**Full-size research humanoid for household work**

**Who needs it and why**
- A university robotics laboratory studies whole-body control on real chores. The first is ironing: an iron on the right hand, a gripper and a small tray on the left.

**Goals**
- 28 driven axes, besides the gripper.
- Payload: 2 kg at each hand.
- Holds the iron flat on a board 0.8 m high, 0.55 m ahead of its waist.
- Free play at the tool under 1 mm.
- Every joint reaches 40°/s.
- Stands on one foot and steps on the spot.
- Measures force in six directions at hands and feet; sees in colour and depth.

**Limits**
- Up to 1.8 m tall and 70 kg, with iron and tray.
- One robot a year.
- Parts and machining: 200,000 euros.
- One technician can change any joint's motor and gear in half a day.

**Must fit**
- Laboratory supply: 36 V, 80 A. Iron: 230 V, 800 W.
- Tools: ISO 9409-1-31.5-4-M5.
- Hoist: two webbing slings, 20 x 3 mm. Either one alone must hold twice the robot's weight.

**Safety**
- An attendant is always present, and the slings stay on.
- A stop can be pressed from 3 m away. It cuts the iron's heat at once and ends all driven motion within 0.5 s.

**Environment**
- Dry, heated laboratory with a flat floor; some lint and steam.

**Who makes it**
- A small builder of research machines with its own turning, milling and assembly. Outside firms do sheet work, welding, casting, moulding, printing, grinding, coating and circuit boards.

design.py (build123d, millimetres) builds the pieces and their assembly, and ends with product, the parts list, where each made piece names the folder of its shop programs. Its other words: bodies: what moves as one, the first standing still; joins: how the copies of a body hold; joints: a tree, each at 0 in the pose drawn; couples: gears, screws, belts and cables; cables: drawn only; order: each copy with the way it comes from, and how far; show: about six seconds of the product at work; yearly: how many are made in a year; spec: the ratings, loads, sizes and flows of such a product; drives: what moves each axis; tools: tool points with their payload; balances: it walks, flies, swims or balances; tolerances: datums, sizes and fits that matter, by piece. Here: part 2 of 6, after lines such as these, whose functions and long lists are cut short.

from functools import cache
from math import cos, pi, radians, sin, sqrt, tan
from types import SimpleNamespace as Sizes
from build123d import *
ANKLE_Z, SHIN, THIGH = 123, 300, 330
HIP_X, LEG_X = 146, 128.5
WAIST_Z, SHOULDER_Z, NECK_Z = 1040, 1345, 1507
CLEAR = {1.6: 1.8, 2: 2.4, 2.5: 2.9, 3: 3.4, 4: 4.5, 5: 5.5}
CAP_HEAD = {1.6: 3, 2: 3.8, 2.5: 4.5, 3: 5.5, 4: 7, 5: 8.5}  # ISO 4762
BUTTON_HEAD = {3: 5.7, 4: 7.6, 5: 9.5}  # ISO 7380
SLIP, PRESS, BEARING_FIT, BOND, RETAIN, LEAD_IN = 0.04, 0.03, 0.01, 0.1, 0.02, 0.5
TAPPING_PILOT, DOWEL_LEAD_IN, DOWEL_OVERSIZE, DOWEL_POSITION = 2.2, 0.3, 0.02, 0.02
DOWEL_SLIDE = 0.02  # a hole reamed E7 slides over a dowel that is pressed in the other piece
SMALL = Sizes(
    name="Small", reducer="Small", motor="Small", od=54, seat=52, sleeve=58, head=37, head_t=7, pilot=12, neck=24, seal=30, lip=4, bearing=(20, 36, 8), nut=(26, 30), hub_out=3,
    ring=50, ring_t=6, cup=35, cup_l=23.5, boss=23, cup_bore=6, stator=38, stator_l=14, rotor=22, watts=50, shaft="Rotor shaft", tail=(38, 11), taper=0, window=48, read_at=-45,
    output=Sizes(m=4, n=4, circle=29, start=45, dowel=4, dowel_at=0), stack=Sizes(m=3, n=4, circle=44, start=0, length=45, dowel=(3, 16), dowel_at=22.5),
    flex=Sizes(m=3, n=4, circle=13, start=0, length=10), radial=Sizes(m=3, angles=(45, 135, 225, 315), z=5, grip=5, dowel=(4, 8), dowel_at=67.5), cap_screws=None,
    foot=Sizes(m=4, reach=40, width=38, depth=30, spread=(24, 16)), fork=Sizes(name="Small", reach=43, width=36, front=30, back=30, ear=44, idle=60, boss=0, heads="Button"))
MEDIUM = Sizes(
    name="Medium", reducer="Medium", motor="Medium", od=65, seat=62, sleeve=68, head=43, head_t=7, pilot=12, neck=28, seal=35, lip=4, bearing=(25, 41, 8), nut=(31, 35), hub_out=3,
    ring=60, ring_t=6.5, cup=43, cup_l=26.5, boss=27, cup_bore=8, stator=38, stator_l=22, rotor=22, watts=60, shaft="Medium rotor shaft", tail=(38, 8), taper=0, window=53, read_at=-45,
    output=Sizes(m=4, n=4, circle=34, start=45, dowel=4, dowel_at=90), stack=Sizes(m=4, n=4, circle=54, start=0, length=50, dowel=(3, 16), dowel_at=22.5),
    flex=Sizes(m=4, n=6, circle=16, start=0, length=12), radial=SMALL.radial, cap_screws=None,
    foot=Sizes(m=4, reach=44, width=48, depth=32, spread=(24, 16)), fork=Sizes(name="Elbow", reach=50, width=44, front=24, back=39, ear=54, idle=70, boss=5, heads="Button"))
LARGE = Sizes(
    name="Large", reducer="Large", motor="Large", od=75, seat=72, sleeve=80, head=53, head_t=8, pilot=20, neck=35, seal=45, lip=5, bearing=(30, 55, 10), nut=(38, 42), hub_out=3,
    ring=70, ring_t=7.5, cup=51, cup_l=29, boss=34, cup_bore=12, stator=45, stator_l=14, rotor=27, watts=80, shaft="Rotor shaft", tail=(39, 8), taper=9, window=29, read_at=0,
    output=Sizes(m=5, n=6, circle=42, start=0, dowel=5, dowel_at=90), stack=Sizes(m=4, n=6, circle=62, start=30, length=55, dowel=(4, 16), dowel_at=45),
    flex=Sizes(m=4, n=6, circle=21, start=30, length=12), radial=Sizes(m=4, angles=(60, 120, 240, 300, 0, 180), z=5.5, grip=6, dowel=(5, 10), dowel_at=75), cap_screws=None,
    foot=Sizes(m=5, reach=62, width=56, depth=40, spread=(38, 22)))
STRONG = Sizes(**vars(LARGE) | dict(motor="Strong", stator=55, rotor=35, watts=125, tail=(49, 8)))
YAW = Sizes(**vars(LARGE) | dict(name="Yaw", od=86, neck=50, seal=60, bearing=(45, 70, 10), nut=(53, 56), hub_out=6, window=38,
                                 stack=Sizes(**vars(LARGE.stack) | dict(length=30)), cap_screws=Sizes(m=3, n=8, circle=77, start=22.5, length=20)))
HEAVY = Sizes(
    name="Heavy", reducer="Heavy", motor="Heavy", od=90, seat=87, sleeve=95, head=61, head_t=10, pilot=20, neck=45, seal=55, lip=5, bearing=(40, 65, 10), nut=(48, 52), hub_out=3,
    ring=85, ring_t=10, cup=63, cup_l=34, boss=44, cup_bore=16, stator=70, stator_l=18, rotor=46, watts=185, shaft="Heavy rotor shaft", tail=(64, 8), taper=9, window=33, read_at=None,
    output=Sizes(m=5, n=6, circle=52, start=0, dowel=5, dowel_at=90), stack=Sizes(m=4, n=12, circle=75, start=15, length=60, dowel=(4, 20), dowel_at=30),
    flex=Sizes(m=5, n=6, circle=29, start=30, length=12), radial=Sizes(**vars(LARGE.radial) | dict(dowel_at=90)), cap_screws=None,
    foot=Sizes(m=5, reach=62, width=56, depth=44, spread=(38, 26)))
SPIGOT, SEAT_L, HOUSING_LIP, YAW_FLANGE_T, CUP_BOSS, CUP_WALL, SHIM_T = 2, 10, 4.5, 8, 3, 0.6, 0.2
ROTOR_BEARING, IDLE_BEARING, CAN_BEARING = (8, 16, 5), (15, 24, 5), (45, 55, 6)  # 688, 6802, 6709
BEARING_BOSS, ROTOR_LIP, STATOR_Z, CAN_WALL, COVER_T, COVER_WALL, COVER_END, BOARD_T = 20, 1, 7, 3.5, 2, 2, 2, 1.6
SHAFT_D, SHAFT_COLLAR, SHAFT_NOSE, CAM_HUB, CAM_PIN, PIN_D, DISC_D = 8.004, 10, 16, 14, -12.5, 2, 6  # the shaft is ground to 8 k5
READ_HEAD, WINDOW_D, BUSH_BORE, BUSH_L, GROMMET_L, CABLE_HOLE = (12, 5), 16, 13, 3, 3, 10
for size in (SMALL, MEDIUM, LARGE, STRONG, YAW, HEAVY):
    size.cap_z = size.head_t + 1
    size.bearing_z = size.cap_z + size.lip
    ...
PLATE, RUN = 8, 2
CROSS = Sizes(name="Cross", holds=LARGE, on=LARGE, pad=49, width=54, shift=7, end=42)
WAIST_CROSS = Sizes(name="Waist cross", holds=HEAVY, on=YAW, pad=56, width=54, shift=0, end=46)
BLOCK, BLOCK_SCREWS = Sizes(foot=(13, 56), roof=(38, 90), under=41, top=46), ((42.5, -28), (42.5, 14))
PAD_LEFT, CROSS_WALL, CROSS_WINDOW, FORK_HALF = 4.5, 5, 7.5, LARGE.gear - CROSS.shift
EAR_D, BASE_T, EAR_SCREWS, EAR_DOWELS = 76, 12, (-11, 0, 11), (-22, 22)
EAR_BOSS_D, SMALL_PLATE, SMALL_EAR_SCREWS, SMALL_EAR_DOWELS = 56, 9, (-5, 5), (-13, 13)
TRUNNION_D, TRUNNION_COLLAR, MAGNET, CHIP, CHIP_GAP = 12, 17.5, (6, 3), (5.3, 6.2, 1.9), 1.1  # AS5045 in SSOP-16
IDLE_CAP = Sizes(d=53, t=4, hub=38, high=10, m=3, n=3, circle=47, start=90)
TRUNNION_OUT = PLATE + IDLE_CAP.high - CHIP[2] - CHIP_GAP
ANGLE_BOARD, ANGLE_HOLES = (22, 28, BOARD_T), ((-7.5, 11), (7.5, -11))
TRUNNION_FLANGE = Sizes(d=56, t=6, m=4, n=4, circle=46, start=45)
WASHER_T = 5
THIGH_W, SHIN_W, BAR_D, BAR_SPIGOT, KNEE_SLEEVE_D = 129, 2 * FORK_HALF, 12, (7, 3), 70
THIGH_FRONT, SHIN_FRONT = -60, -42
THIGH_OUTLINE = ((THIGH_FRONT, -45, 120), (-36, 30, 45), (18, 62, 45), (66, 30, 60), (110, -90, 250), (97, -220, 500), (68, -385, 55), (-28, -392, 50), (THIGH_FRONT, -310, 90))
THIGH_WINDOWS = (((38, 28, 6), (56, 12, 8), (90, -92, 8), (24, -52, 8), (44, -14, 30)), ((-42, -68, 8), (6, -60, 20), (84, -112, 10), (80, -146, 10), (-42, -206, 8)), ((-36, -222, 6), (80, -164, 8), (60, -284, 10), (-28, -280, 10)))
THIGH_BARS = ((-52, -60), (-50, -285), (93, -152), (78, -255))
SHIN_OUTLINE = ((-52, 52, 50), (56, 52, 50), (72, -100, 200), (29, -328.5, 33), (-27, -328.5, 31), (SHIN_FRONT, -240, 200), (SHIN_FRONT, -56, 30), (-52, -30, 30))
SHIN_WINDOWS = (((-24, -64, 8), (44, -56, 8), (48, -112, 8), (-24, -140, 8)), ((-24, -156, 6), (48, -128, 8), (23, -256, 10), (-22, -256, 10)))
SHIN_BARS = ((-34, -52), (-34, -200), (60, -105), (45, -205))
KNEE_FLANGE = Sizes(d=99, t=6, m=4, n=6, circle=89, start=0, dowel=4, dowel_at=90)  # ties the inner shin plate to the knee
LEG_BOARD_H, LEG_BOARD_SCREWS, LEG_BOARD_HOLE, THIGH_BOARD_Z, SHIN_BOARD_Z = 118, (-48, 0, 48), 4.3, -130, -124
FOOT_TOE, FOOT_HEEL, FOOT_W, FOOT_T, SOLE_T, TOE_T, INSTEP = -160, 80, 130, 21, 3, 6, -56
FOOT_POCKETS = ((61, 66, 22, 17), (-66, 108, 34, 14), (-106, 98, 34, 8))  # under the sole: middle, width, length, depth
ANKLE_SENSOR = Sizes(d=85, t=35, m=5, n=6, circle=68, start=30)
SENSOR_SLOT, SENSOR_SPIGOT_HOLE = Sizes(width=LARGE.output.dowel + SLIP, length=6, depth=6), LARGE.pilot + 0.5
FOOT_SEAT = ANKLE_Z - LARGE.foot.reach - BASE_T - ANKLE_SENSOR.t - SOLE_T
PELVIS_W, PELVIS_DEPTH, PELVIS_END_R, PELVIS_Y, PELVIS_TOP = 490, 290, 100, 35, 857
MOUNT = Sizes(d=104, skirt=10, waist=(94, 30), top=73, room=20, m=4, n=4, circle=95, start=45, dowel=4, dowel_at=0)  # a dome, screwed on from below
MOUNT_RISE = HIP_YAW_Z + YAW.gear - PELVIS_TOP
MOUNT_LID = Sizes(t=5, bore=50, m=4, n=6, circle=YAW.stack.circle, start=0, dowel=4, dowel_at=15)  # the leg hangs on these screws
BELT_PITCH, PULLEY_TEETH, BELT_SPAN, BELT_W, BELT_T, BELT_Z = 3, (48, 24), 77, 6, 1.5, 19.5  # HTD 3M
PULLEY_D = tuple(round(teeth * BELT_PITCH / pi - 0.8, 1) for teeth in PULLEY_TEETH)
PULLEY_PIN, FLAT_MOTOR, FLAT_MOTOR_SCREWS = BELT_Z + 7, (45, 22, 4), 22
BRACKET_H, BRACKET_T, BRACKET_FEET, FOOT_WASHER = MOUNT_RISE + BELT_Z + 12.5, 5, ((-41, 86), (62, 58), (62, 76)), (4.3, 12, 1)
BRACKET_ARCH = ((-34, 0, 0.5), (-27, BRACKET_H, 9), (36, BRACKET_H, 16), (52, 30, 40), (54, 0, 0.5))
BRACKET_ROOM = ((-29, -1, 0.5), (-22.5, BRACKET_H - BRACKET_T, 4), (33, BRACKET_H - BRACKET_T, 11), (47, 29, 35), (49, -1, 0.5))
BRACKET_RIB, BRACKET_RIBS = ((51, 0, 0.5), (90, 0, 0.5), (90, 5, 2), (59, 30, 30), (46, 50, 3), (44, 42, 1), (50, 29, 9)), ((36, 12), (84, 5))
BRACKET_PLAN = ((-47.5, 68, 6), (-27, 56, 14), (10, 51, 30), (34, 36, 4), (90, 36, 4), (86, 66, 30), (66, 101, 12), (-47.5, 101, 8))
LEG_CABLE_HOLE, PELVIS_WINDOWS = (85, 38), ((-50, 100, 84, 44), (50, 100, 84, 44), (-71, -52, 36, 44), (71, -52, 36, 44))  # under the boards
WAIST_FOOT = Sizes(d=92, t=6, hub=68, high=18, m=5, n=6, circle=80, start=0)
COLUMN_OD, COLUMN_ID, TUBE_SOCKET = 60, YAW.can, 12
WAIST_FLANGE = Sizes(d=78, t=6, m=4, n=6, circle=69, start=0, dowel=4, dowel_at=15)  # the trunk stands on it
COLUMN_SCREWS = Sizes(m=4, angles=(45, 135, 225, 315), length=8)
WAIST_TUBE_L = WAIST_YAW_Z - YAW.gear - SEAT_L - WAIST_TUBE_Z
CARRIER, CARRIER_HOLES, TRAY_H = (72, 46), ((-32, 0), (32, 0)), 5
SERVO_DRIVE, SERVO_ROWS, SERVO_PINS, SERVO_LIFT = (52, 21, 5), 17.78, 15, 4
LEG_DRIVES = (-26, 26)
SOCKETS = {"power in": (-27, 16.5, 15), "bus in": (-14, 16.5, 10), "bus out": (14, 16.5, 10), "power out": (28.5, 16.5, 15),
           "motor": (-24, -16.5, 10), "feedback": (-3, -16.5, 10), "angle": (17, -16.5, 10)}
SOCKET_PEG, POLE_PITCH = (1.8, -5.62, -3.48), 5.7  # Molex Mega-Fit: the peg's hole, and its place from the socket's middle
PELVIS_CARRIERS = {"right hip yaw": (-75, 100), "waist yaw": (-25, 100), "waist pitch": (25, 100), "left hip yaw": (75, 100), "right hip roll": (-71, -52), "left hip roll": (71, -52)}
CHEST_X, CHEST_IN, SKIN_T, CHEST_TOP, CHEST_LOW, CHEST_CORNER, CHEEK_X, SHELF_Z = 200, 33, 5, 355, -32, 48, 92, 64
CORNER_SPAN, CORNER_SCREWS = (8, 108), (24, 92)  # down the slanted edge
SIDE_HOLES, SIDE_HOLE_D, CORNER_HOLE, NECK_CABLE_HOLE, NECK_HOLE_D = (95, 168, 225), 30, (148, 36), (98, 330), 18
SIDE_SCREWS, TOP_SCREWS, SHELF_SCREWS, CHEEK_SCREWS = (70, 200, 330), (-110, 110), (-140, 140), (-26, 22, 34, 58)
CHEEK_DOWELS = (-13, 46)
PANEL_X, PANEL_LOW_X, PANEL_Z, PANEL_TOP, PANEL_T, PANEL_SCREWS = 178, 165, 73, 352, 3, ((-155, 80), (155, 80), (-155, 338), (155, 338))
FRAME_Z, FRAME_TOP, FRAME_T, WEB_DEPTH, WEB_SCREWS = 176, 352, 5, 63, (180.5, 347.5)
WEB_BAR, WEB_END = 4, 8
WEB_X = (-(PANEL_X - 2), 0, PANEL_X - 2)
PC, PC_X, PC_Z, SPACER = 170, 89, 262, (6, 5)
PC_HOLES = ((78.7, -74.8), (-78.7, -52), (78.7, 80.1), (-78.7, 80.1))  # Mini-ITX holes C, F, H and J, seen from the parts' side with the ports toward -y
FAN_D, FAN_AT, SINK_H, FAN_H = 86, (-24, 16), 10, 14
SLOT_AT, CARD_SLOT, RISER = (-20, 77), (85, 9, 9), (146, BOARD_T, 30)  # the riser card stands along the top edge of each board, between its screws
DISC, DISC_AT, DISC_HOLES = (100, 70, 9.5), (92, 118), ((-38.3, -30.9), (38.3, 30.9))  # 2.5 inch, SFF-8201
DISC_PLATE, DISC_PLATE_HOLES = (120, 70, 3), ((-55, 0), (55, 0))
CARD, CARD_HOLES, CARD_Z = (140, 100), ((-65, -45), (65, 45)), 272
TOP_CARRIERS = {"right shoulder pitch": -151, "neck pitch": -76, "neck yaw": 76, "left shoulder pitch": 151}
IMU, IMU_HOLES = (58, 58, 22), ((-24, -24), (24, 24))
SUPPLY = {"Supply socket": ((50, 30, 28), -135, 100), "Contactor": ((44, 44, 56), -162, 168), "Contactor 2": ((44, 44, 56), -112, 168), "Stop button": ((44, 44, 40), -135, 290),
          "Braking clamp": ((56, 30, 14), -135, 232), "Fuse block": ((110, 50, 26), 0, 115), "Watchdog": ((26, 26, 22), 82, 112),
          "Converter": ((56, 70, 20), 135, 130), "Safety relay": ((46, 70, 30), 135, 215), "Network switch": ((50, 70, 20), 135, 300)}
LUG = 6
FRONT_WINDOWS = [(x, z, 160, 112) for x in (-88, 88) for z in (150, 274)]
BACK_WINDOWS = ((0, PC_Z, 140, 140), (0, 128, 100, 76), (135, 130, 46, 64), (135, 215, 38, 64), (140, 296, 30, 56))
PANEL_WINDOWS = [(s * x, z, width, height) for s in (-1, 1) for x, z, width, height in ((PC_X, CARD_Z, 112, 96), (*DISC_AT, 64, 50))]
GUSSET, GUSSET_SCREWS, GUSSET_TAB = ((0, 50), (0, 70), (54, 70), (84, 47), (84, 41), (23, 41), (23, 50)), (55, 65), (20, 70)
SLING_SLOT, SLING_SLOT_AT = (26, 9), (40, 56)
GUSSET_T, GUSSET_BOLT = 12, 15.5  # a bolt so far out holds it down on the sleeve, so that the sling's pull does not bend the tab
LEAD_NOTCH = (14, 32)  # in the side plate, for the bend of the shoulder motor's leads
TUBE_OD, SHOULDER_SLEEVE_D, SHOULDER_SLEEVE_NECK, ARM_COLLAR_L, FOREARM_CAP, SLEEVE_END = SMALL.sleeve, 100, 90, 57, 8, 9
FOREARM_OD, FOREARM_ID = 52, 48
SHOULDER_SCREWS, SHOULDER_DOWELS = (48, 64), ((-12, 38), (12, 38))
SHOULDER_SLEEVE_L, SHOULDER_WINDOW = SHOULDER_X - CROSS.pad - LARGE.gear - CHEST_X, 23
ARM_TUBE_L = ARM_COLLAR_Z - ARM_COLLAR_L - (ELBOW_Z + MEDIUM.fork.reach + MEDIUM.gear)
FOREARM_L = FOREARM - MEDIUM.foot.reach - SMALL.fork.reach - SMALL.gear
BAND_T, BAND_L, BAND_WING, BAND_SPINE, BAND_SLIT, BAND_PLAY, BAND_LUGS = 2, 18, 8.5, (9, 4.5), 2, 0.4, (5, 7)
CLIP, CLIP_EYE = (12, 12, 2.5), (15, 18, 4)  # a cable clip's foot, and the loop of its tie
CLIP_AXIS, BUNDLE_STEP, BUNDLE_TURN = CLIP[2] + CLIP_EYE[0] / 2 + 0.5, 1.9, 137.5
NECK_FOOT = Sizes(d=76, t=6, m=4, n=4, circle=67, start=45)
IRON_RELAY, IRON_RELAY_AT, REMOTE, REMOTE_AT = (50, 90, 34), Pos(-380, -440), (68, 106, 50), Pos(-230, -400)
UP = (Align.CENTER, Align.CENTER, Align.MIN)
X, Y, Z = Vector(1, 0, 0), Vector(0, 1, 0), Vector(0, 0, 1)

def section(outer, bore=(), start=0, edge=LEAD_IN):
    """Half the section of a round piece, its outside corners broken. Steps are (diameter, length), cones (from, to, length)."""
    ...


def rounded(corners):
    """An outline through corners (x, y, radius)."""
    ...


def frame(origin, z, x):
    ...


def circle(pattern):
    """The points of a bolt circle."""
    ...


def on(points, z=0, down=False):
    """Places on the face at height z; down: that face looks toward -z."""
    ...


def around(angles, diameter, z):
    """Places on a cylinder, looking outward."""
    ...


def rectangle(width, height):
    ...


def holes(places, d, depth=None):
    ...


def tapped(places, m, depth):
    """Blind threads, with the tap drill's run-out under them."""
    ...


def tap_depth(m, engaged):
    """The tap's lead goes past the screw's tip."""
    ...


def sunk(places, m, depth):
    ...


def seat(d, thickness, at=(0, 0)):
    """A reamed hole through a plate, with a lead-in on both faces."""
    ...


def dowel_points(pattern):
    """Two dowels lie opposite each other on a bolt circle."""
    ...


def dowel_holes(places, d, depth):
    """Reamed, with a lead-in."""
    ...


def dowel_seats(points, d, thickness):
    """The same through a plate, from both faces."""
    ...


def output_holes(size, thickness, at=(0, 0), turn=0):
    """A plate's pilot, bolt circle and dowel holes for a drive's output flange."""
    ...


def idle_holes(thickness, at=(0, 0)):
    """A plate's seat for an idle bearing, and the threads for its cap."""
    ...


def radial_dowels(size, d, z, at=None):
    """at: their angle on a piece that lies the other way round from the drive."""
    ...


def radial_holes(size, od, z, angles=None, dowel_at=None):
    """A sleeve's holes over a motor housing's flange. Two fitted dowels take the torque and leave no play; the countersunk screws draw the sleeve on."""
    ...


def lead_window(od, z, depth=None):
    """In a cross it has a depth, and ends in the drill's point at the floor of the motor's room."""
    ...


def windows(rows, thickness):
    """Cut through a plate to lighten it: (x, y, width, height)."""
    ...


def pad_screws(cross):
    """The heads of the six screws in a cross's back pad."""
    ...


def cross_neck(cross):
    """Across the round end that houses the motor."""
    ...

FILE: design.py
def make_cross(cross):
    """Holds one drive along z, and is bolted by its +x pad to the flange of another. Its end and the far pad take trunnions."""
    size, out = cross.holds, cross.on.output
    room, half = size.motor_l + 0.5, out.circle / 2 + 7
    with BuildPart() as body:
        for d, top in ((size.sleeve, SEAT_L + 3), (cross_neck(cross), half - cross.shift)):
            with BuildSketch() as outline:
                Circle(d / 2)
                Rectangle(2 * cross.pad, cross.width)
                fillet([v for v in outline.vertices() if abs(abs(v.Y) - cross.width / 2) < 0.1 and abs(v.X) < cross.pad], 9)
            extrude(amount=top)
        Cylinder(cross_neck(cross) / 2, cross.end, align=UP)
        with BuildSketch():
            Rectangle(2 * cross.pad, cross.width)
            Circle(size.od / 2 + 0.25, mode=Mode.SUBTRACT)
        extrude(amount=-half - cross.shift)
        holes([Pos()], size.seat, SEAT_L + 0.2)
        with Locations(*on([(0, 0)], down=True)):
            CounterSinkHole(size.can / 2 + 1, size.can / 2 + 1.1, room, 90)
            CounterSinkHole(size.seat / 2, size.seat / 2 + LEAD_IN, SEAT_L, 90)
        with Locations(Pos(0, 0, cross.end), *around([180], 2 * cross.pad, -cross.shift)):
            CounterSinkHole(TRUNNION_D / 2, TRUNNION_D / 2 + LEAD_IN, 14, 90)
        with Locations(*around([0], 2 * cross.pad, -cross.shift)):
            CounterSinkHole(cross.on.pilot / 2, cross.on.pilot / 2 + LEAD_IN, 16, 90)
        dowel_holes([frame((cross.pad, y, z - cross.shift), X, Y) for z, y in dowel_points(out)], out.dowel + DOWEL_SLIDE, out.dowel + 1)
        holes(pad_screws(cross), CLEAR[out.m], PAD_LEFT)
        with Locations(*pad_screws(cross)):
            Cylinder(4.5, 2 * cross.pad, align=UP, mode=Mode.SUBTRACT)  # the screws and their key pass the far pad
        radial_holes(size, size.sleeve, size.radial.z, size.radial.angles[:4])
        lead_window(cross_neck(cross), size.window, CROSS_WINDOW)
        if cross is CROSS:
            tapped([frame((x, s * cross.width / 2, z), Y * s, X) for s in (-1, 1) for x, z in BLOCK_SCREWS], 4, tap_depth(4, 6))
        if cross is WAIST_CROSS:
            holes(on(circle(TRUNNION_FLANGE), cross.end), TRUNNION_FLANGE.m, cross.end - room + 1)
    return body.part


def ear_outline(d, width, reach):
    with BuildSketch(mode=Mode.PRIVATE) as ear:
        Circle(d / 2)
        Rectangle(width, reach, align=(Align.CENTER, Align.MIN))
        fillet([v for v in ear.vertices() if 1 < v.Y < reach - 1], 8)
    return ear.sketch


def make_large_ear(idle):
    row = LARGE.foot.reach + BASE_T / 2
    with BuildPart() as ear:
        extrude(ear_outline(EAR_D, LARGE.foot.width, LARGE.foot.reach + BASE_T), PLATE)
        idle_holes(PLATE) if idle else output_holes(LARGE, PLATE)
        holes(on([(x, row) for x in EAR_SCREWS]), CLEAR[5])
        dowel_seats([(x, row) for x in EAR_DOWELS], 5, PLATE)
    return ear.part


def end_screws(y, row, thickness):
    """On the end of a fork's base."""
    return [frame((x, y, thickness / 2), Y * (1 if y > 0 else -1), X) for x in row]


def foot_holes(size, y, thickness):
    """A plate's holes for a footed housing."""
    foot = size.foot
    holes(on([(u, y + v) for u, v in rectangle(*foot.spread)]), CLEAR[foot.m])
    dowel_seats([(s * foot.spread[0] / 2, y) for s in (-1, 1)], foot.m, thickness)


def sensor_slot():
    """On the face that lies on the ankle sensor, x along the line of the two dowels."""
    return Pos(*dowel_points(LARGE.output)[0], BASE_T) * Rot(0, 0, LARGE.output.dowel_at)


def make_large_base(cross=None, slotted=True):
    """z = 0 is the face inside the fork. A leg's base carries the roll drive of its cross at the rear end; a shoulder's has two ears."""
    front, back = (-cross.pad - RUN, cross.pad + cross.on.gear) if cross else (-FORK_HALF, FORK_HALF)
    on_sensor, dowels = cross is CROSS, dowel_points(LARGE.output)
    with BuildPart() as base:
        with Locations((0, (front + back) / 2)):
            Box(LARGE.foot.width, back - front, BASE_T, align=UP)
        seat(SENSOR_SPIGOT_HOLE if on_sensor else LARGE.pilot, BASE_T)
        sunk(on(circle(LARGE.output), down=True), LARGE.output.m, BASE_T)
        dowel_seats(dowels[1:] if on_sensor else dowels, LARGE.output.dowel, BASE_T)
        if on_sensor and slotted:
            with BuildSketch(sensor_slot()):
                SlotOverall(SENSOR_SLOT.length, SENSOR_SLOT.width)
            extrude(amount=-SENSOR_SLOT.depth, mode=Mode.SUBTRACT)
            chamfer(base.edges(Select.LAST).group_by(Axis.Z)[-1], DOWEL_LEAD_IN)
        for end in (front,) if cross else (front, back):
            tapped(end_screws(end, EAR_SCREWS, BASE_T), 5, 10)
            dowel_holes(end_screws(end, EAR_DOWELS, BASE_T), 5, 5)
        if cross:
            foot_holes(cross.on, cross.pad + cross.on.foot.depth, BASE_T)
    return base.part


def make_small_base(size):
    """Its flange's dowels lie across it, clear of the ears' screws."""
    fork = size.fork
    with BuildPart() as base:
        with Locations((0, (fork.front - fork.back) / 2)):
            Box(fork.width, fork.front + fork.back, SMALL_PLATE, align=UP)
        output_holes(size, SMALL_PLATE, turn=size.output.dowel_at)
        for end in (fork.front, -fork.back):
            tapped(end_screws(end, SMALL_EAR_SCREWS, SMALL_PLATE), 4, tap_depth(4, 7))
            dowel_holes(end_screws(end, SMALL_EAR_DOWELS, SMALL_PLATE), 4, 4)
    return base.part


def make_small_ear(size, idle):
    """The elbow's idle ear steps up to the motor's can with a round boss."""
    (bore, od, width), fork = CAN_BEARING, size.fork
    row = fork.reach - SMALL_PLATE / 2
    with BuildPart() as ear:
        extrude(ear_outline(fork.idle if idle else fork.ear, fork.width, fork.reach), SMALL_PLATE)
        if idle:
            if fork.boss:
                Cylinder(EAR_BOSS_D / 2, SMALL_PLATE + fork.boss, align=UP)
            holes([Pos()], bore + 1.5)
            Cylinder((od - 3) / 2, width + 1, align=UP, mode=Mode.SUBTRACT)
            with Locations(*on([(0, 0)], down=True)):
                CounterSinkHole(od / 2, od / 2 + LEAD_IN, width, 90)
        else:
            output_holes(size, SMALL_PLATE)
        holes(on([(x, row) for x in SMALL_EAR_SCREWS]), CLEAR[4])
        dowel_seats([(x, row) for x in SMALL_EAR_DOWELS], 4, SMALL_PLATE)
    return ear.part


def make_trunnion(gap, flanged=False):
    """Pressed in below z = 0, or screwed on by a flange; carries an idle bearing across the gap, and the angle sensor's magnet in its tip."""
    (bore, _, width), f = IDLE_BEARING, TRUNNION_FLANGE
    root = [(TRUNNION_D - SLIP, 7.5), (f.d, f.t), (36, gap - f.t - RUN), (TRUNNION_COLLAR, RUN)] if flanged else [(TRUNNION_D + PRESS, 7.5), (TRUNNION_COLLAR, gap)]
    with BuildPart() as trunnion:
        revolve(section([*root, (bore + BEARING_FIT, width), (bore - 2, TRUNNION_OUT - width)], start=-7.5, edge=0.4), Axis.Z)
        holes([Pos(0, 0, gap + TRUNNION_OUT)], MAGNET[0] + BOND, MAGNET[1])
        if flanged:
            holes(on(circle(f)), CLEAR[f.m])
    return trunnion.part


def make_idle_cap():
    cap, spigot = IDLE_CAP, PLATE - IDLE_BEARING[2]
    with BuildPart() as part:
        revolve(section([(IDLE_BEARING[1] - SLIP, spigot), (cap.d, cap.t), (cap.hub, cap.high - cap.t)], [(20, spigot + cap.high)], -spigot), Axis.Z)
        holes(on(circle(cap)), CLEAR[cap.m])
        tapped(on(ANGLE_HOLES, cap.high), 2.5, 6)
    return part.part


def make_angle_board():
    with BuildPart() as board:
        Box(*ANGLE_BOARD, align=UP)
        Box(*CHIP, align=(Align.CENTER, Align.CENTER, Align.MAX))
        with Locations((0, -3, ANGLE_BOARD[2])):
            Box(7, 12, 5, align=UP)
        holes(on(ANGLE_HOLES), CLEAR[2.5])
    return board.part


def make_hub(size, d, length):
    """Carries an output flange on to a plate further off."""
    out = size.output
    with BuildPart() as hub:
        revolve(section([(size.head + 2, 8), (size.head + 2, d, 6), (d, length - 14), (size.pilot - SLIP, SPIGOT)], [(size.pilot, 3), (14, length - 1)]), Axis.Z)
        holes(on(circle(out)), CLEAR[out.m])
        dowel_holes(on(dowel_points(out), down=True), out.dowel + DOWEL_SLIDE, out.dowel + 1)
        dowel_holes(on(dowel_points(out), length), out.dowel, out.dowel)
    return hub.part


def make_hub_washer(size):
    with BuildPart() as washer:
        revolve(section([(size.head + 3, WASHER_T), (30, 5)], [(10, WASHER_T + 5)]), Axis.Z)
        holes(on(circle(size.output)), CLEAR[size.output.m])
    return washer.part


# ================================================================ legs
def make_knee_sleeve():
    """Holds the knee's drive by its motor flange, and is bolted to the outer shin plate by its closed end."""
    size, out = STRONG, STRONG.output
    length = (THIGH_W + SHIN_W) / 2 - size.gear
    room = length - SLEEVE_END
    outer = [(size.sleeve, 11), (size.sleeve, KNEE_SLEEVE_D, 4), (KNEE_SLEEVE_D, length - 15), (size.pilot - SLIP, PLATE)]
    with BuildPart() as sleeve:
        revolve(section(outer, [(size.seat, SEAT_L + 0.5), (size.seat, size.can + 2, 4), (size.can + 2, room - SEAT_L - 4.5), (TRUNNION_D, SLEEVE_END + PLATE)]), Axis.Z)
        holes(on(circle(out), length), out.m, SLEEVE_END + 1)
        dowel_holes(on(dowel_points(out), length), out.dowel, out.dowel)
        radial_holes(size, size.sleeve, size.radial.z)
        lead_window(KNEE_SLEEVE_D, size.window)
    return sleeve.part


def board_screws(front, z):
    return [frame((front, z + along, PLATE / 2), -X, Y) for along in LEG_BOARD_SCREWS]


def make_thigh_plate(inner):
    with BuildPart() as plate:
        extrude(rounded(THIGH_OUTLINE), PLATE)
        extrude([rounded(window) for window in THIGH_WINDOWS], PLATE, mode=Mode.SUBTRACT)
        for axis in ((0, 0), (0, -THIGH)):
            output_holes(LARGE, PLATE, axis) if inner else idle_holes(PLATE, axis)
        dowel_seats(THIGH_BARS, BAR_SPIGOT[0], PLATE)
        tapped(board_screws(THIGH_FRONT, THIGH_BOARD_Z), 3, 9)
    return plate.part


def make_shin_plate(inner):
    with BuildPart() as plate:
        extrude(rounded(SHIN_OUTLINE), PLATE)
        extrude([rounded(window) for window in SHIN_WINDOWS], PLATE, mode=Mode.SUBTRACT)
        if inner:
            holes([Pos()], LARGE.od + 1)
            holes(on(circle(KNEE_FLANGE)), CLEAR[KNEE_FLANGE.m])
            dowel_seats(dowel_points(KNEE_FLANGE), KNEE_FLANGE.dowel, PLATE)
            idle_holes(PLATE, (0, -SHIN))
        else:
            output_holes(LARGE, PLATE)
            output_holes(LARGE, PLATE, (0, -SHIN))
        dowel_seats(SHIN_BARS, BAR_SPIGOT[0], PLATE)
        tapped(board_screws(SHIN_FRONT, SHIN_BOARD_Z), 3, 9)
    return plate.part


def make_crossbar(length):
    """Its spigots line up the bearing seats of the two plates."""
    d, out = BAR_SPIGOT
    with BuildPart() as bar:
        revolve(section([(d - SLIP / 2, out), (BAR_D, length), (d - SLIP / 2, out)], start=-out, edge=0.3), Axis.Z)
        tapped(on([(0, 0)], length + out) + on([(0, 0)], -out, down=True), 5, 17)
    return bar.part


def foot_outline():
    half = FOOT_W / 2
    return rounded([(-half + 8, FOOT_TOE, 55), (half - 8, FOOT_TOE, 55), (half + 2, FOOT_HEEL, 56), (-half - 2, FOOT_HEEL, 56)])


def make_foot(sloped=True):
    with BuildPart() as foot:
        extrude(foot_outline(), FOOT_T)
        if sloped:
            with BuildSketch(Plane.YZ):
                Polygon((FOOT_TOE, TOE_T), (INSTEP, FOOT_T), (FOOT_TOE, FOOT_T), align=None)
            extrude(amount=FOOT_W, both=True, mode=Mode.SUBTRACT)
        holes([Pos(0, 0, FOOT_T)], ANKLE_SENSOR.d + 3, FOOT_T - FOOT_SEAT)
        for y, width, length, depth in FOOT_POCKETS:
            with BuildSketch(Pos(0, y)):
                RectangleRounded(width, length, 10)
            extrude(amount=depth, mode=Mode.SUBTRACT)
        sunk(on(circle(ANKLE_SENSOR), down=True), ANKLE_SENSOR.m, FOOT_SEAT)
    return foot.part


def make_sole():
    with BuildPart() as sole:
        extrude(foot_outline(), SOLE_T)
        holes(on(circle(ANKLE_SENSOR)), 12)  # the sensor's screws come out through these
    return sole.part


def make_ankle_sensor():
    s = ANKLE_SENSOR
    with BuildPart() as sensor:
        revolve(section([(s.d, s.t - 7), (s.d - 14, 7), (LARGE.pilot - SLIP, SPIGOT)], edge=1), Axis.Z)
        holes(on(circle(s), down=True), s.m, 14)
        holes(on(circle(LARGE.output), s.t), LARGE.output.m, 12)
        dowel_holes(on(dowel_points(LARGE.output), s.t), LARGE.output.dowel, LARGE.output.dowel)
    return sensor.part


def leg_board_holes(inside):
    return [(s * (inside + PLATE) / 2, along) for s in (-1, 1) for along in LEG_BOARD_SCREWS]


def make_leg_board(inside):
    """It stands on nylon spacers and its holes are wide, so that it takes none of the leg's load."""
    with BuildPart() as board:
        Box(inside + 2 * PLATE, LEG_BOARD_H, BOARD_T, align=UP)
        holes(on(leg_board_holes(inside)), LEG_BOARD_HOLE)
        peg_holes(*LEG_DRIVES)
    return board.part


# ================================================================ pelvis and waist
def make_pelvis_plate():
    a, b, r = PELVIS_W / 2, PELVIS_DEPTH / 2, PELVIS_END_R
    big = ((a - r) ** 2 + b**2 - r**2) / (2 * (b - r))
    x, y = (a - r) * big / (big - r), (big - b) * r / (big - r)
    with BuildPart() as plate:
        with BuildSketch(Pos(0, PELVIS_Y)):
            with BuildLine():
                for s in (-1, 1):
                    ThreePointArc((s * x, -y), (s * a, 0), (s * x, y))
                    ThreePointArc((-x, s * y), (0, s * b), (x, s * y))
            make_face()
        extrude(amount=PLATE)
        windows(PELVIS_WINDOWS, PLATE)
        for s in (-1, 1):
            hip = Pos(s * HIP_X, 0)
            holes([hip], YAW.od + 1)
            holes([hip * p for p in on(circle(MOUNT))], CLEAR[MOUNT.m])
            dowel_seats([(s * HIP_X + x, y) for x, y in dowel_points(MOUNT)], MOUNT.dowel, PLATE)
            holes([hip * Pos(s * x, y) for x, y in BRACKET_FEET], 4)
            holes([Pos(s * LEG_CABLE_HOLE[0], LEG_CABLE_HOLE[1])], SIDE_HOLE_D)
        holes([Pos()], COLUMN_ID)
        holes(on(circle(WAIST_FOOT)), WAIST_FOOT.m)
        holes([Pos(*at) * Rot(0, 0, 90) * p for at in PELVIS_CARRIERS.values() for p in on(CARRIER_HOLES)], 3)
    return plate.part


def make_hip_mount():
    """The whole leg hangs in it: the drive is piloted in its seat, and drawn against its lid by six screws beside two dowels."""
    lid, top = MOUNT_LID, MOUNT_RISE + SEAT_L + MOUNT_LID.t
    r, wide = MOUNT.d / 2, YAW.od + 1
    bore = [(wide, MOUNT.room), (wide, LARGE.od + 1, MOUNT_RISE - MOUNT.room - 3), (LARGE.od + 1, 3), (YAW.seat, SEAT_L), (lid.bore, lid.t)]
    with BuildPart() as mount:
        revolve(section([(MOUNT.d, top)], bore), Axis.Z)
        with BuildSketch(Plane.XZ):
            with BuildLine():
                ThreePointArc((r, MOUNT.skirt), (MOUNT.waist[0] / 2, MOUNT.waist[1]), (MOUNT.top / 2, top))
                Polyline((MOUNT.top / 2, top), (r + 1, top + 1), (r + 1, MOUNT.skirt), (r, MOUNT.skirt))
            make_face()
        revolve(axis=Axis.Z, mode=Mode.SUBTRACT)
        tapped(on(circle(MOUNT), down=True), MOUNT.m, tap_depth(MOUNT.m, 8))
        dowel_holes(on(dowel_points(MOUNT), down=True), MOUNT.dowel, MOUNT.dowel + 1)
        sunk(on(circle(lid), top), lid.m, lid.t)
        holes(on(circle(YAW.stack), top), CAP_HEAD[YAW.stack.m] + 0.5, lid.t)
        dowel_holes(on(dowel_points(lid), top - lid.t, down=True), lid.dowel, lid.t)
    return mount.part


def flat_motor_holes():
    return circle(Sizes(n=3, circle=FLAT_MOTOR_SCREWS, start=90))


def make_motor_bracket(side):
    """Stands behind the hip yaw axis; the slots in its feet set the belt's tension."""
    upright = lambda y, corners: Plane.XZ.offset(-y) * rounded(corners)
    with BuildPart() as bracket:
        extrude(upright(0, BRACKET_ARCH), 2 * BELT_SPAN, dir=Y)
        Box(2 * HIP_X, 4 * BELT_SPAN, BRACKET_T, align=UP)
        extrude(upright(0, BRACKET_ROOM), 2 * BELT_SPAN, dir=Y, mode=Mode.SUBTRACT)
        for y, thickness in BRACKET_RIBS:
            extrude(upright(y, BRACKET_RIB), thickness, dir=Y)
        extrude(rounded(BRACKET_PLAN), BRACKET_H + 1, mode=Mode.INTERSECT)
        with BuildSketch(), Locations(*BRACKET_FEET):
            SlotCenterToCenter(4, CLEAR[4], rotation=90)
        extrude(amount=BRACKET_T, mode=Mode.SUBTRACT)
        holes([Pos(0, BELT_SPAN) * p for p in on(flat_motor_holes())], CLEAR[3])
        holes([Pos(0, BELT_SPAN)], 10)
        if side < 0:
            mirror(about=Plane.YZ, mode=Mode.REPLACE)
    return bracket.part


def make_flat_motor():
    d, length, shaft = FLAT_MOTOR
    with BuildPart() as motor:
        revolve(section([(d, 6), (d - 2, length - 8), (d - 12, 2)], [(shaft + 0.1, 5), (d - 8, length - 10), (0, 5)]), Axis.Z)
        holes(on(flat_motor_holes()), 3, 5)
    return motor.part


def make_flat_motor_rotor():
    d, length, shaft = FLAT_MOTOR
    with BuildPart() as rotor:
        revolve(section([(shaft, 22.2), (d - 9, length - 10.4)], start=-17, edge=0), Axis.Z)
        with Locations((shaft / 2, 0, -17)):
            Box(1, shaft, 12, align=UP, mode=Mode.SUBTRACT)
    return rotor.part


def make_pulley(large):
    """The belt's middle is at z = 0."""
    d, width = PULLEY_D[not large], BELT_W + 1
    steps = [(d + 4, 1), (d, width), (d + 4, 1)]
    with BuildPart() as pulley:
        if large:
            revolve(section([*steps, (CAM_HUB, 5)], [(SHAFT_D + RETAIN, width + 7)], -width / 2 - 1, 0), Axis.Z)
            holes(around([0], 0, PULLEY_PIN - BELT_Z), PIN_D)
        else:
            revolve(section(steps, start=-width / 2 - 1, edge=0), Axis.Z)
            with BuildSketch():
                Circle((FLAT_MOTOR[2] + RETAIN) / 2)
                with Locations((FLAT_MOTOR[2] / 2, 0)):
                    Rectangle(1, 4, mode=Mode.SUBTRACT)
            extrude(amount=width, both=True, mode=Mode.SUBTRACT)
    return pulley.part

def make_belt():
    def loop(grow):
        big, small = (d / 2 + grow for d in PULLEY_D)
        s = (big - small) / BELT_SPAN
        c = sqrt(1 - s * s)
        a, b = (big * c, big * s), (small * c, BELT_SPAN + small * s)
        return Face(Wire([Edge.make_line(a, b), Edge.make_three_point_arc(b, (0, BELT_SPAN + small), (-b[0], b[1])),
                          Edge.make_line((-b[0], b[1]), (-a[0], a[1])), Edge.make_three_point_arc((-a[0], a[1]), (0, -big), a)]))

    with BuildPart() as belt:
        extrude(loop(BELT_T) - loop(0), BELT_W / 2, both=True)
    return belt.part


def column_screws(z, d=WAIST_FOOT.hub):
    """Round the waist column, through its foot into the tube's wall."""
    return around(COLUMN_SCREWS.angles, d, z)


def make_waist_foot():
    f = WAIST_FOOT
    with BuildPart() as foot:
        revolve(section([(f.d, f.t), (f.hub, f.high - f.t)], [(COLUMN_ID, f.high - TUBE_SOCKET), (COLUMN_OD, TUBE_SOCKET)]), Axis.Z)
        holes(on(circle(f)), CLEAR[f.m])
        sunk(column_screws(f.high - TUBE_SOCKET / 2), COLUMN_SCREWS.m, 6)
    return foot.part


def make_waist_tube():
    """Its bore pilots the can of the waist's motor, and its flange is bolted and dowelled to the drive."""
    f, length = WAIST_FLANGE, WAIST_TUBE_L
    with BuildPart() as tube:
        revolve(section([(COLUMN_OD - SLIP, length - f.t), (f.d, f.t)], [(COLUMN_ID, length)]), Axis.Z)
        holes(column_screws(TUBE_SOCKET / 2, COLUMN_OD), COLUMN_SCREWS.m, 6)
        holes(on(circle(f), length), CLEAR[f.m], f.t)
        dowel_holes(on([(-x, y) for x, y in dowel_points(f)], length), f.dowel, f.t)
        lead_window(COLUMN_OD, length + SEAT_L - YAW.window)
    return tube.part


def peg_holes(first=0, last=0):
    """Each power socket has a locating peg; first, last: where the drives beside inlet and outlet lie."""
    d, x, y = SOCKET_PEG
    holes([Pos(SOCKETS[name][0] + x, SOCKETS[name][1] + y + row) for name, row in (("power in", first), ("power out", last))], d)


def make_carrier_board():
    with BuildPart() as board:
        Box(*CARRIER, BOARD_T, align=UP)
        holes(on(CARRIER_HOLES), 3.2)
        peg_holes()
    return board.part


def make_carrier_tray():
    with BuildPart() as tray:
        with BuildSketch():
            RectangleRounded(*CARRIER, 3)
            RectangleRounded(CARRIER[0] - 18, CARRIER[1] - 14, 3, mode=Mode.SUBTRACT)
        extrude(amount=1.6)
        with Locations(*CARRIER_HOLES):
            Cylinder(3.5, TRAY_H, align=UP)
        with Locations(*rectangle(CARRIER[0] - 5, CARRIER[1] - 5)):
            Cylinder(1.5, TRAY_H, align=UP)
        holes(on(CARRIER_HOLES), CLEAR[3])
    return tray.part


def make_servo_drive():
    """A module that is soldered in by two pin rows."""
    length, width, high = SERVO_DRIVE
    with BuildPart() as drive:
        with Locations((0, -SERVO_ROWS / 2), (0, SERVO_ROWS / 2)):
            Box(2.54 * SERVO_PINS, 2.5, SERVO_LIFT, align=UP)
        with Locations((0, 0, SERVO_LIFT)):
            Box(length, width, BOARD_T, align=UP)
        with Locations((0, 0, SERVO_LIFT + BOARD_T)):
            with GridLocations(17, 0, 3, 1):
                Box(12, 12, high - BOARD_T, align=UP)
    return drive.part


# ================================================================ chest
def corner_point(along, inside):
    """Across and up, from the top of the chest's slanted edge."""
    return CHEST_X - (along + inside) / sqrt(2), CHEST_CORNER - (along - inside) / sqrt(2)


def corner_screws(s):
    return [(s * x, z) for x, z in (corner_point(along, PLATE / 2) for along in CORNER_SCREWS)]


def chest_screws():
    """Across and up on the front and back plates, into the edges of the plates between them."""
    side, cheek = CHEST_X - PLATE / 2, CHEEK_X + PLATE / 2
    return ([(s * side, z) for s in (-1, 1) for z in SIDE_SCREWS] + [(x, CHEST_TOP - PLATE / 2) for x in TOP_SCREWS]
            + [(x, SHELF_Z + PLATE / 2) for x in SHELF_SCREWS] + [(s * cheek, z) for s in (-1, 1) for z in CHEEK_SCREWS] + corner_screws(-1) + corner_screws(1))


def cheek_dowels(s):
    return [(s * (CHEEK_X + PLATE / 2), z) for z in CHEEK_DOWELS]


def lugs(size):
    return [(0, s * (size[1] + LUG + 2) / 2) for s in (-1, 1)] if size[1] < size[0] + 1 and size[0] < 100 else [(s * (size[0] + LUG + 2) / 2, 0) for s in (-1, 1)]


def make_chest_skin(front):
    low_x = CHEST_X - (CHEST_CORNER - CHEST_LOW)
    half = [(CHEEK_X, SHELF_Z, 4), (CHEEK_X, CHEST_LOW, 2), (low_x, CHEST_LOW, 4), (CHEST_X, CHEST_CORNER, 4), (CHEST_X, CHEST_TOP, 3)]
    with BuildPart() as plate:
        extrude(rounded(half + [(-x, z, r) for x, z, r in half[::-1]]), SKIN_T)
        windows(FRONT_WINDOWS if front else BACK_WINDOWS, SKIN_T)
        holes(on([(s * CORNER_HOLE[0], CORNER_HOLE[1]) for s in (-1, 1)]), SIDE_HOLE_D)
        holes(on(chest_screws()), CLEAR[4])
        dowel_seats(cheek_dowels(-1) + cheek_dowels(1), 4, SKIN_T)
        if front:
            holes(on(PANEL_SCREWS), 4)
        else:
            holes(on([NECK_CABLE_HOLE]), NECK_HOLE_D)
            holes(on([(-x, PC_Z + z) for x, z in PC_HOLES]), 3)
            holes(on([(x + u, z + v) for size, x, z in SUPPLY.values() for u, v in lugs(size)]), 3)
    return plate.part


def edge_places(along):
    """On both long edges of a plate that lies between the chest's front and back."""
    return [frame((s * CHEST_IN, v, PLATE / 2), X * s, Y) for s in (-1, 1) for v in along]


def edge_threads(along):
    tapped(edge_places(along), 4, 9)


def inner_plate(low, high):
    with Locations((0, (low + high) / 2)):
        Box(2 * CHEST_IN, high - low, PLATE, align=UP)


def make_chest_side():
    """The shoulder's motor reaches through it, and the tab on top holds the gusset."""
    shoulder = SHOULDER_Z - WAIST_Z
    axis = Pos(0, shoulder)
    with BuildPart() as plate:
        inner_plate(CHEST_CORNER + 4, CHEST_TOP)
        with BuildSketch(axis):
            RectangleRounded(*GUSSET_TAB, 4, align=(Align.CENTER, Align.MIN))
        extrude(amount=PLATE)
        holes(on([(0, z) for z in SIDE_HOLES]), SIDE_HOLE_D)
        with BuildSketch(axis):
            Circle(LARGE.tail[0] / 2 + 1.5)
            RectangleRounded(*LEAD_NOTCH, 3, align=(Align.CENTER, Align.MAX))
        extrude(amount=PLATE, mode=Mode.SUBTRACT)
        holes([axis * p for p in on([*rectangle(*SHOULDER_SCREWS), *((0, z) for z in GUSSET_SCREWS)])], CLEAR[5])
        dowel_seats([(x, shoulder + z) for x, z in SHOULDER_DOWELS], 5, PLATE)
        edge_threads(SIDE_SCREWS)
    return plate.part


def gusset_bolt():
    """On the gusset's top edge, in its own frame."""
    return frame((GUSSET_BOLT, max(z for _, z in GUSSET), GUSSET_T / 2), Y, X)


def make_shoulder_gusset():
    with BuildPart() as gusset:
        extrude(rounded([(x, z, 3 if x and z > SHOULDER_SLEEVE_D / 2 else 1) for x, z in GUSSET]), GUSSET_T)
        with BuildSketch(Pos(*SLING_SLOT_AT)):
            SlotOverall(*SLING_SLOT)
        extrude(amount=GUSSET_T, mode=Mode.SUBTRACT)
        tapped([frame((0, z, GUSSET_T / 2), -X, Y) for z in GUSSET_SCREWS], 5, tap_depth(5, 8))
        holes([gusset_bolt()], CLEAR[5])
    return gusset.part


def make_chest_corner():
    with BuildPart() as plate:
        inner_plate(*CORNER_SPAN)
        edge_threads(CORNER_SCREWS)
    return plate.part


def make_chest_top():
    with BuildPart() as plate:
        inner_plate(PLATE - CHEST_X, CHEST_X - PLATE)
        holes([Pos()], SMALL.can + 3)
        holes(on(circle(NECK_FOOT)), NECK_FOOT.m)
        holes(on([(0, x + u) for x in TOP_CARRIERS.values() for u, _ in CARRIER_HOLES]), 3)
        edge_threads(TOP_SCREWS)
    return plate.part


def make_chest_shelf():
    with BuildPart() as plate:
        inner_plate(PLATE - CHEST_X, CHEST_X - PLATE)
        with BuildSketch():
            with Locations((0, -140), (0, -62), (0, 62), (0, 140)):
                RectangleRounded(36, 50, 10)
        extrude(amount=PLATE, mode=Mode.SUBTRACT)
        holes(on(IMU_HOLES), 3)
        edge_threads(SHELF_SCREWS)
    return plate.part


def make_chest_cheek(idle):
    """Milled; dowels through the chest's front and back line up the seats of the two cheeks."""
    with BuildPart() as plate:
        inner_plate(CHEST_LOW, SHELF_Z)
        idle_holes(PLATE) if idle else output_holes(HEAVY, PLATE, turn=90)
        edge_threads(CHEEK_SCREWS)
        dowel_holes(edge_places(CHEEK_DOWELS), 4, 5)
    return plate.part


def web_screws():
    return [(x, z) for x in WEB_X for z in WEB_SCREWS]


def make_chest_panel():
    half = [(PANEL_LOW_X, PANEL_Z, 3), (PANEL_LOW_X, FRAME_Z, 2), (PANEL_X + 3, FRAME_Z, 2), (PANEL_X + 3, PANEL_TOP, 3)]
    with BuildPart() as panel:
        extrude(rounded(half + [(-x, z, r) for x, z, r in half[::-1]]), PANEL_T)
        windows(PANEL_WINDOWS, PANEL_T)
        holes(on(PANEL_SCREWS), CLEAR[4])
        holes(on([(x, CHEST_TOP - PLATE / 2) for x in TOP_SCREWS]), BUTTON_HEAD[4] + 2.4)  # notches round the heads of the chest's screws
        sunk(on(web_screws(), down=True), 3, PANEL_T)
        for s in (-1, 1):
            holes(on([(s * DISC_AT[0] + x, DISC_AT[1] + z) for x, z in DISC_PLATE_HOLES]), 3)
            holes(on([(s * PC_X + x, CARD_Z + z) for x, z in CARD_HOLES]), 3)
    return panel.part


def make_disc_plate():
    """Comes off the panel from the front, with its disc. Its screws are sunk, for the disc's plugs pass over one of them."""
    with BuildPart() as plate:
        with BuildSketch():
            RectangleRounded(*DISC_PLATE[:2], 3)
        extrude(amount=DISC_PLATE[2])
        sunk(on(DISC_HOLES, down=True), 3, DISC_PLATE[2])
        sunk(on(DISC_PLATE_HOLES, DISC_PLATE[2]), 3, DISC_PLATE[2])
    return plate.part


def make_chest_web():
    """x runs forward from the panel."""
    with BuildPart() as web:
        with BuildSketch(Pos(WEB_DEPTH / 2, (FRAME_Z + FRAME_TOP) / 2)):
            Rectangle(WEB_DEPTH, FRAME_TOP - FRAME_Z)
            RectangleRounded(WEB_DEPTH - 2 * WEB_BAR, FRAME_TOP - FRAME_Z - 2 * WEB_END, 3, mode=Mode.SUBTRACT)
        extrude(amount=FRAME_T)
        tapped([frame((x, z, FRAME_T / 2), X * (1 if x else -1), Y) for x in (0, WEB_DEPTH) for z in WEB_SCREWS], 3, 8)
    return web.part


def make_computer_frame():
    with BuildPart() as plate:
        with BuildSketch():
            with Locations((0, (FRAME_Z + FRAME_TOP) / 2)):
                RectangleRounded(2 * PANEL_X + 6, FRAME_TOP - FRAME_Z, 3)
            with Locations(*((s * PC_X, (FRAME_Z + FRAME_TOP) / 2) for s in (-1, 1))):
                RectangleRounded(146, 162, 5, mode=Mode.SUBTRACT)
        extrude(amount=FRAME_T)
        holes(on(web_screws()), CLEAR[3])
        holes(on([(s * PC_X + x, PC_Z + z) for s in (-1, 1) for x, z in PC_HOLES]), 3)
    return plate.part


def blocks(rows, z=0):
    """Parts that stand on a bought board: (x, y, length, width, height)."""
    for x, y, *size in rows:
        with Locations((x, y, z)):
            Box(*size, align=UP)


def make_mainboard():
    with BuildPart() as board:
        Box(PC, PC, BOARD_T, align=UP)
        blocks([(48, -22, 22, 22, 2), (44, -44, 14, 14, 1.5), (44, 64, 20, 8, 6), (-66, -52, 12, 20, 12)], BOARD_T)
        with Locations((-20, -44, BOARD_T)), GridLocations(10, 0, 6, 1):
            Cylinder(3.2, 9, align=UP)
        holes(on(PC_HOLES), 4)
    return board.part


def make_cooler():
    """Radial fins, and a ring round the fan with a guard of four spokes, a hoop and a hub."""
    top = SINK_H + FAN_H
    with BuildPart() as cooler:
        with BuildSketch():
            Circle(18)
            with PolarLocations(FAN_D / 4, 20):
                Rectangle(FAN_D / 2 - 2, 2)
        extrude(amount=SINK_H)
        revolve(section([(FAN_D, FAN_H + 2)], [(FAN_D - 4, FAN_H + 2)], SINK_H - 2, 0), Axis.Z)
        with BuildSketch(Plane.XY.offset(top - 0.5)):
            Circle(32)
            Circle(30, mode=Mode.SUBTRACT)
            Circle(15)
            with PolarLocations(FAN_D / 4, 4, 45):
                Rectangle(FAN_D / 2 - 2, 3)
        extrude(amount=1.5)
    return cooler.part


def make_fan():
    with BuildPart() as fan:
        Cylinder(16, FAN_H - 1, align=UP)
        with Locations((0, 0, FAN_H / 2)), PolarLocations(26, 7):
            Box(23, 16, 1.2, rotation=(35, 0, 0))
    return fan.part


def make_chip_sink():
    with BuildPart() as sink:
        Box(44, 40, 3, align=UP)
        with GridLocations(6.8, 7.2, 7, 6):
            Box(2.4, 3, 14, align=UP)
    return sink.part


def make_riser_card():
    """With the slot that it stands in. Its socket takes the lead to the interface card."""
    with BuildPart() as card:
        Box(*CARD_SLOT, align=UP)
        with Locations((-SLOT_AT[0], 0, CARD_SLOT[2])):
            Box(*RISER, align=UP)
        with Locations((50, 3, CARD_SLOT[2] + 14)):
            Box(26, 6, 9)
    return card.part


def make_block(length, width, height):
    with BuildPart() as block:
        Box(length, width, height, align=UP)
    return block.part


def make_ports():
    with BuildPart() as ports:
        Box(128, 8, 4, align=UP)
        blocks([(-48, 2, 30, 16, 13), (-14, 2, 30, 16, 13), (18, 4, 19, 22, 30), (40, 4, 19, 22, 30), (59, 2, 13, 18, 32)])
        with Locations((18, -6, 22), (40, -6, 22), (18, -6, 8), (40, -6, 8)):
            Box(13, 12, 9, mode=Mode.SUBTRACT)
    return ports.part


def make_card():
    with BuildPart() as card:
        Box(*CARD, BOARD_T, align=UP)
        blocks([(0, 0, 28, 28, 3), (-40, 10, 20, 20, 3), (38, -10, 16, 30, 3), (0, 42, 70, 12, 13)], BOARD_T)
        holes(on(CARD_HOLES), CLEAR[3])
    return card.part


def make_disc():
    with BuildPart() as disc:
        with BuildSketch():
            RectangleRounded(*DISC[:2], 3)
        extrude(amount=DISC[2])
        holes(on(DISC_HOLES), 3, 4)
    return disc.part


def make_inertial_unit():
    with BuildPart() as unit:
        Box(IMU[0], IMU[1], 3, align=UP)
        Box(IMU[0] - 18, IMU[1], IMU[2], align=UP)
        holes(on(IMU_HOLES), CLEAR[3])
    return unit.part


def mushroom(z):
    return section([(22, 10), (40, 6), (40, 26, 5)], start=z)


def make_supply_unit(name):
    size = SUPPLY[name][0]
    with BuildPart() as unit:
        with BuildSketch():
            RectangleRounded(*size[:2], 3)
        extrude(amount=size[2])
        with Locations(*lugs(size)):
            Box(LUG + 4, LUG + 4, 3, align=UP)
        holes(on(lugs(size)), CLEAR[3])
        if name == "Stop button":
            revolve(mushroom(size[2]), Axis.Z)
    return unit.part


def floor_box(size):
    with BuildSketch(mode=Mode.PRIVATE) as outline:
        RectangleRounded(*size[:2], 6)
    return outline.sketch


def make_remote_stop():
    """A mushroom button, and a reset button beside it."""
    with BuildPart() as station:
        extrude(floor_box(REMOTE), REMOTE[2])
        revolve(mushroom(REMOTE[2]), Axis.Z)
        with Locations((0, -38, REMOTE[2])):
            Cylinder(11, 8, align=UP)
    return station.part


def make_iron_relay():
    with BuildPart() as relay:
        extrude(floor_box(IRON_RELAY), IRON_RELAY[2])
    return relay.part


def make_cable_clip():
    """The cables pass its loop along y."""
    bore, od, width = CLIP_EYE
    with BuildPart() as clip:
        Box(*CLIP, align=UP)
        with BuildSketch(Plane.XZ), Locations((0, CLIP_AXIS)):
            Circle(od / 2)
            Circle(bore / 2, mode=Mode.SUBTRACT)
        extrude(amount=width / 2, both=True)
    return clip.part


# ================================================================ arms
def make_shoulder_sleeve():
    """Holds the pitch drive by its motor flange, and is bolted and dowelled to the chest's side. Its y looks down."""
    length = SHOULDER_SLEEVE_L
    outer = [(LARGE.sleeve, 11.5), (SHOULDER_SLEEVE_NECK, SHOULDER_SLEEVE_D, 2), (SHOULDER_SLEEVE_D, length - 13.5)]
    with BuildPart() as sleeve:
        revolve(section(outer, [(LARGE.seat, SEAT_L + 0.5), (LARGE.seat - 2, length - SEAT_L - 0.5)]), Axis.Z)
        tapped(on(rectangle(*SHOULDER_SCREWS), length), 5, 10)
        dowel_holes(on([(x, -z) for x, z in SHOULDER_DOWELS], length), 5, 5)
        radial_holes(LARGE, LARGE.sleeve, LARGE.radial.z)
        lead_window(SHOULDER_SLEEVE_D, SHOULDER_WINDOW)
        holes(around([-90], SHOULDER_SLEEVE_D, length - GUSSET_BOLT), 5, SHOULDER_SLEEVE_D / 2)  # tapped through the wall, for the gusset's bolt
    return sleeve.part


def block_screws():
    return [(x, z + CROSS.shift) for x, z in BLOCK_SCREWS]


def make_shoulder_block():
    """z = 0 is the shoulder's axis, and x runs toward the chest."""
    b, seat_z = BLOCK, CROSS.width / 2
    with BuildPart() as block:
        with BuildSketch(Pos(CROSS.pad - 0.5, 0, b.under)):
            RectangleRounded(*b.roof, 2, align=(Align.MAX, Align.CENTER))
        extrude(amount=b.top - b.under)
        with BuildSketch(Pos(CROSS.pad - 0.5, 0, seat_z)):
            RectangleRounded(*b.foot, 2, align=(Align.MAX, Align.CENTER))
        extrude(amount=b.under - seat_z)
        sunk(on(block_screws(), b.top), 4, b.top - seat_z)
    return block.part


def make_arm_collar():
    """z runs down the arm from the shoulder fork."""
    out = LARGE.output
    with BuildPart() as collar:
        revolve(section([(LARGE.pilot - SLIP, SPIGOT), (TUBE_OD, ARM_COLLAR_L), (SMALL.seat - SLIP, SEAT_L)], [(CABLE_HOLE, SPIGOT + BASE_T + 1), (42, ARM_COLLAR_L + SEAT_L - BASE_T - 1)], -SPIGOT), Axis.Z)
        tapped(on(circle(out), down=True), out.m, tap_depth(out.m, 8))
        dowel_holes(on(dowel_points(out), down=True), out.dowel, out.dowel)
        holes(around(SMALL.radial.angles, SMALL.seat, ARM_COLLAR_L + SMALL.radial.z), SMALL.radial.m, 8)
        dowel_holes(radial_dowels(SMALL, SMALL.seat, ARM_COLLAR_L + SMALL.radial.z, -SMALL.radial.dowel_at), SMALL.radial.dowel[0], 8)
    return collar.part


def make_arm_tube():
    """z runs up the arm from the yaw drive, whose seat is its wide end."""
    wide = SEAT_L + 0.5
    with BuildPart() as tube:
        revolve(section([(MEDIUM.sleeve, wide + 2), (MEDIUM.sleeve, TUBE_OD, 5), (TUBE_OD, ARM_TUBE_L - wide - 7)],
                        [(MEDIUM.seat, wide), (MEDIUM.seat, SMALL.seat, 5), (SMALL.seat, ARM_TUBE_L - wide - 5)]), Axis.Z)
        radial_holes(MEDIUM, MEDIUM.sleeve, MEDIUM.radial.z)
        radial_holes(SMALL, TUBE_OD, ARM_TUBE_L - SEAT_L + SMALL.radial.z)
        lead_window(TUBE_OD, MEDIUM.window)
    return tube.part


def make_forearm():
    """Wide at the seat of the wrist's drive, and slim round its motor. The closed end is bolted to the foot of the elbow's drive."""
    wide = SEAT_L + 0.5
    with BuildPart() as tube:
        revolve(section([(TUBE_OD, wide + 2), (TUBE_OD, FOREARM_OD, 2), (FOREARM_OD, FOREARM_L - wide - 4)],
                        [(SMALL.seat, wide), (FOREARM_ID, FOREARM_L - FOREARM_CAP - wide), (0, FOREARM_CAP)]), Axis.Z)
        foot, y = MEDIUM.foot, MEDIUM.foot.depth - MEDIUM.fork.front
        holes(on([(u, y + v) for u, v in rectangle(*foot.spread)], FOREARM_L), CLEAR[foot.m], FOREARM_CAP)
        dowel_holes(on([(s * foot.spread[0] / 2, y) for s in (-1, 1)], FOREARM_L), foot.m, FOREARM_CAP)
        radial_holes(SMALL, TUBE_OD, SMALL.radial.z)
        lead_window(FOREARM_OD, SMALL.window)
    return tube.part


def wing_places(band):
    """Where a band's boards lie, each along the arm. The slit is on +y."""
    return [Rot(0, 0, angle) * frame((0, band.over / 2 + BAND_WING, shift), Y, Z) for angle, shift in band.wings]


def band_screw(band):
    return frame((-BAND_SLIT / 2 - BAND_LUGS[0], band.d / 2 + BAND_T + 3.5, 0), -X, Y)


def band_pad(band, angle):
    """A flat for a cable clip."""
    return Rot(0, 0, angle) * frame((0, band.d / 2 + BAND_T + 0.5, 0), Y, X)
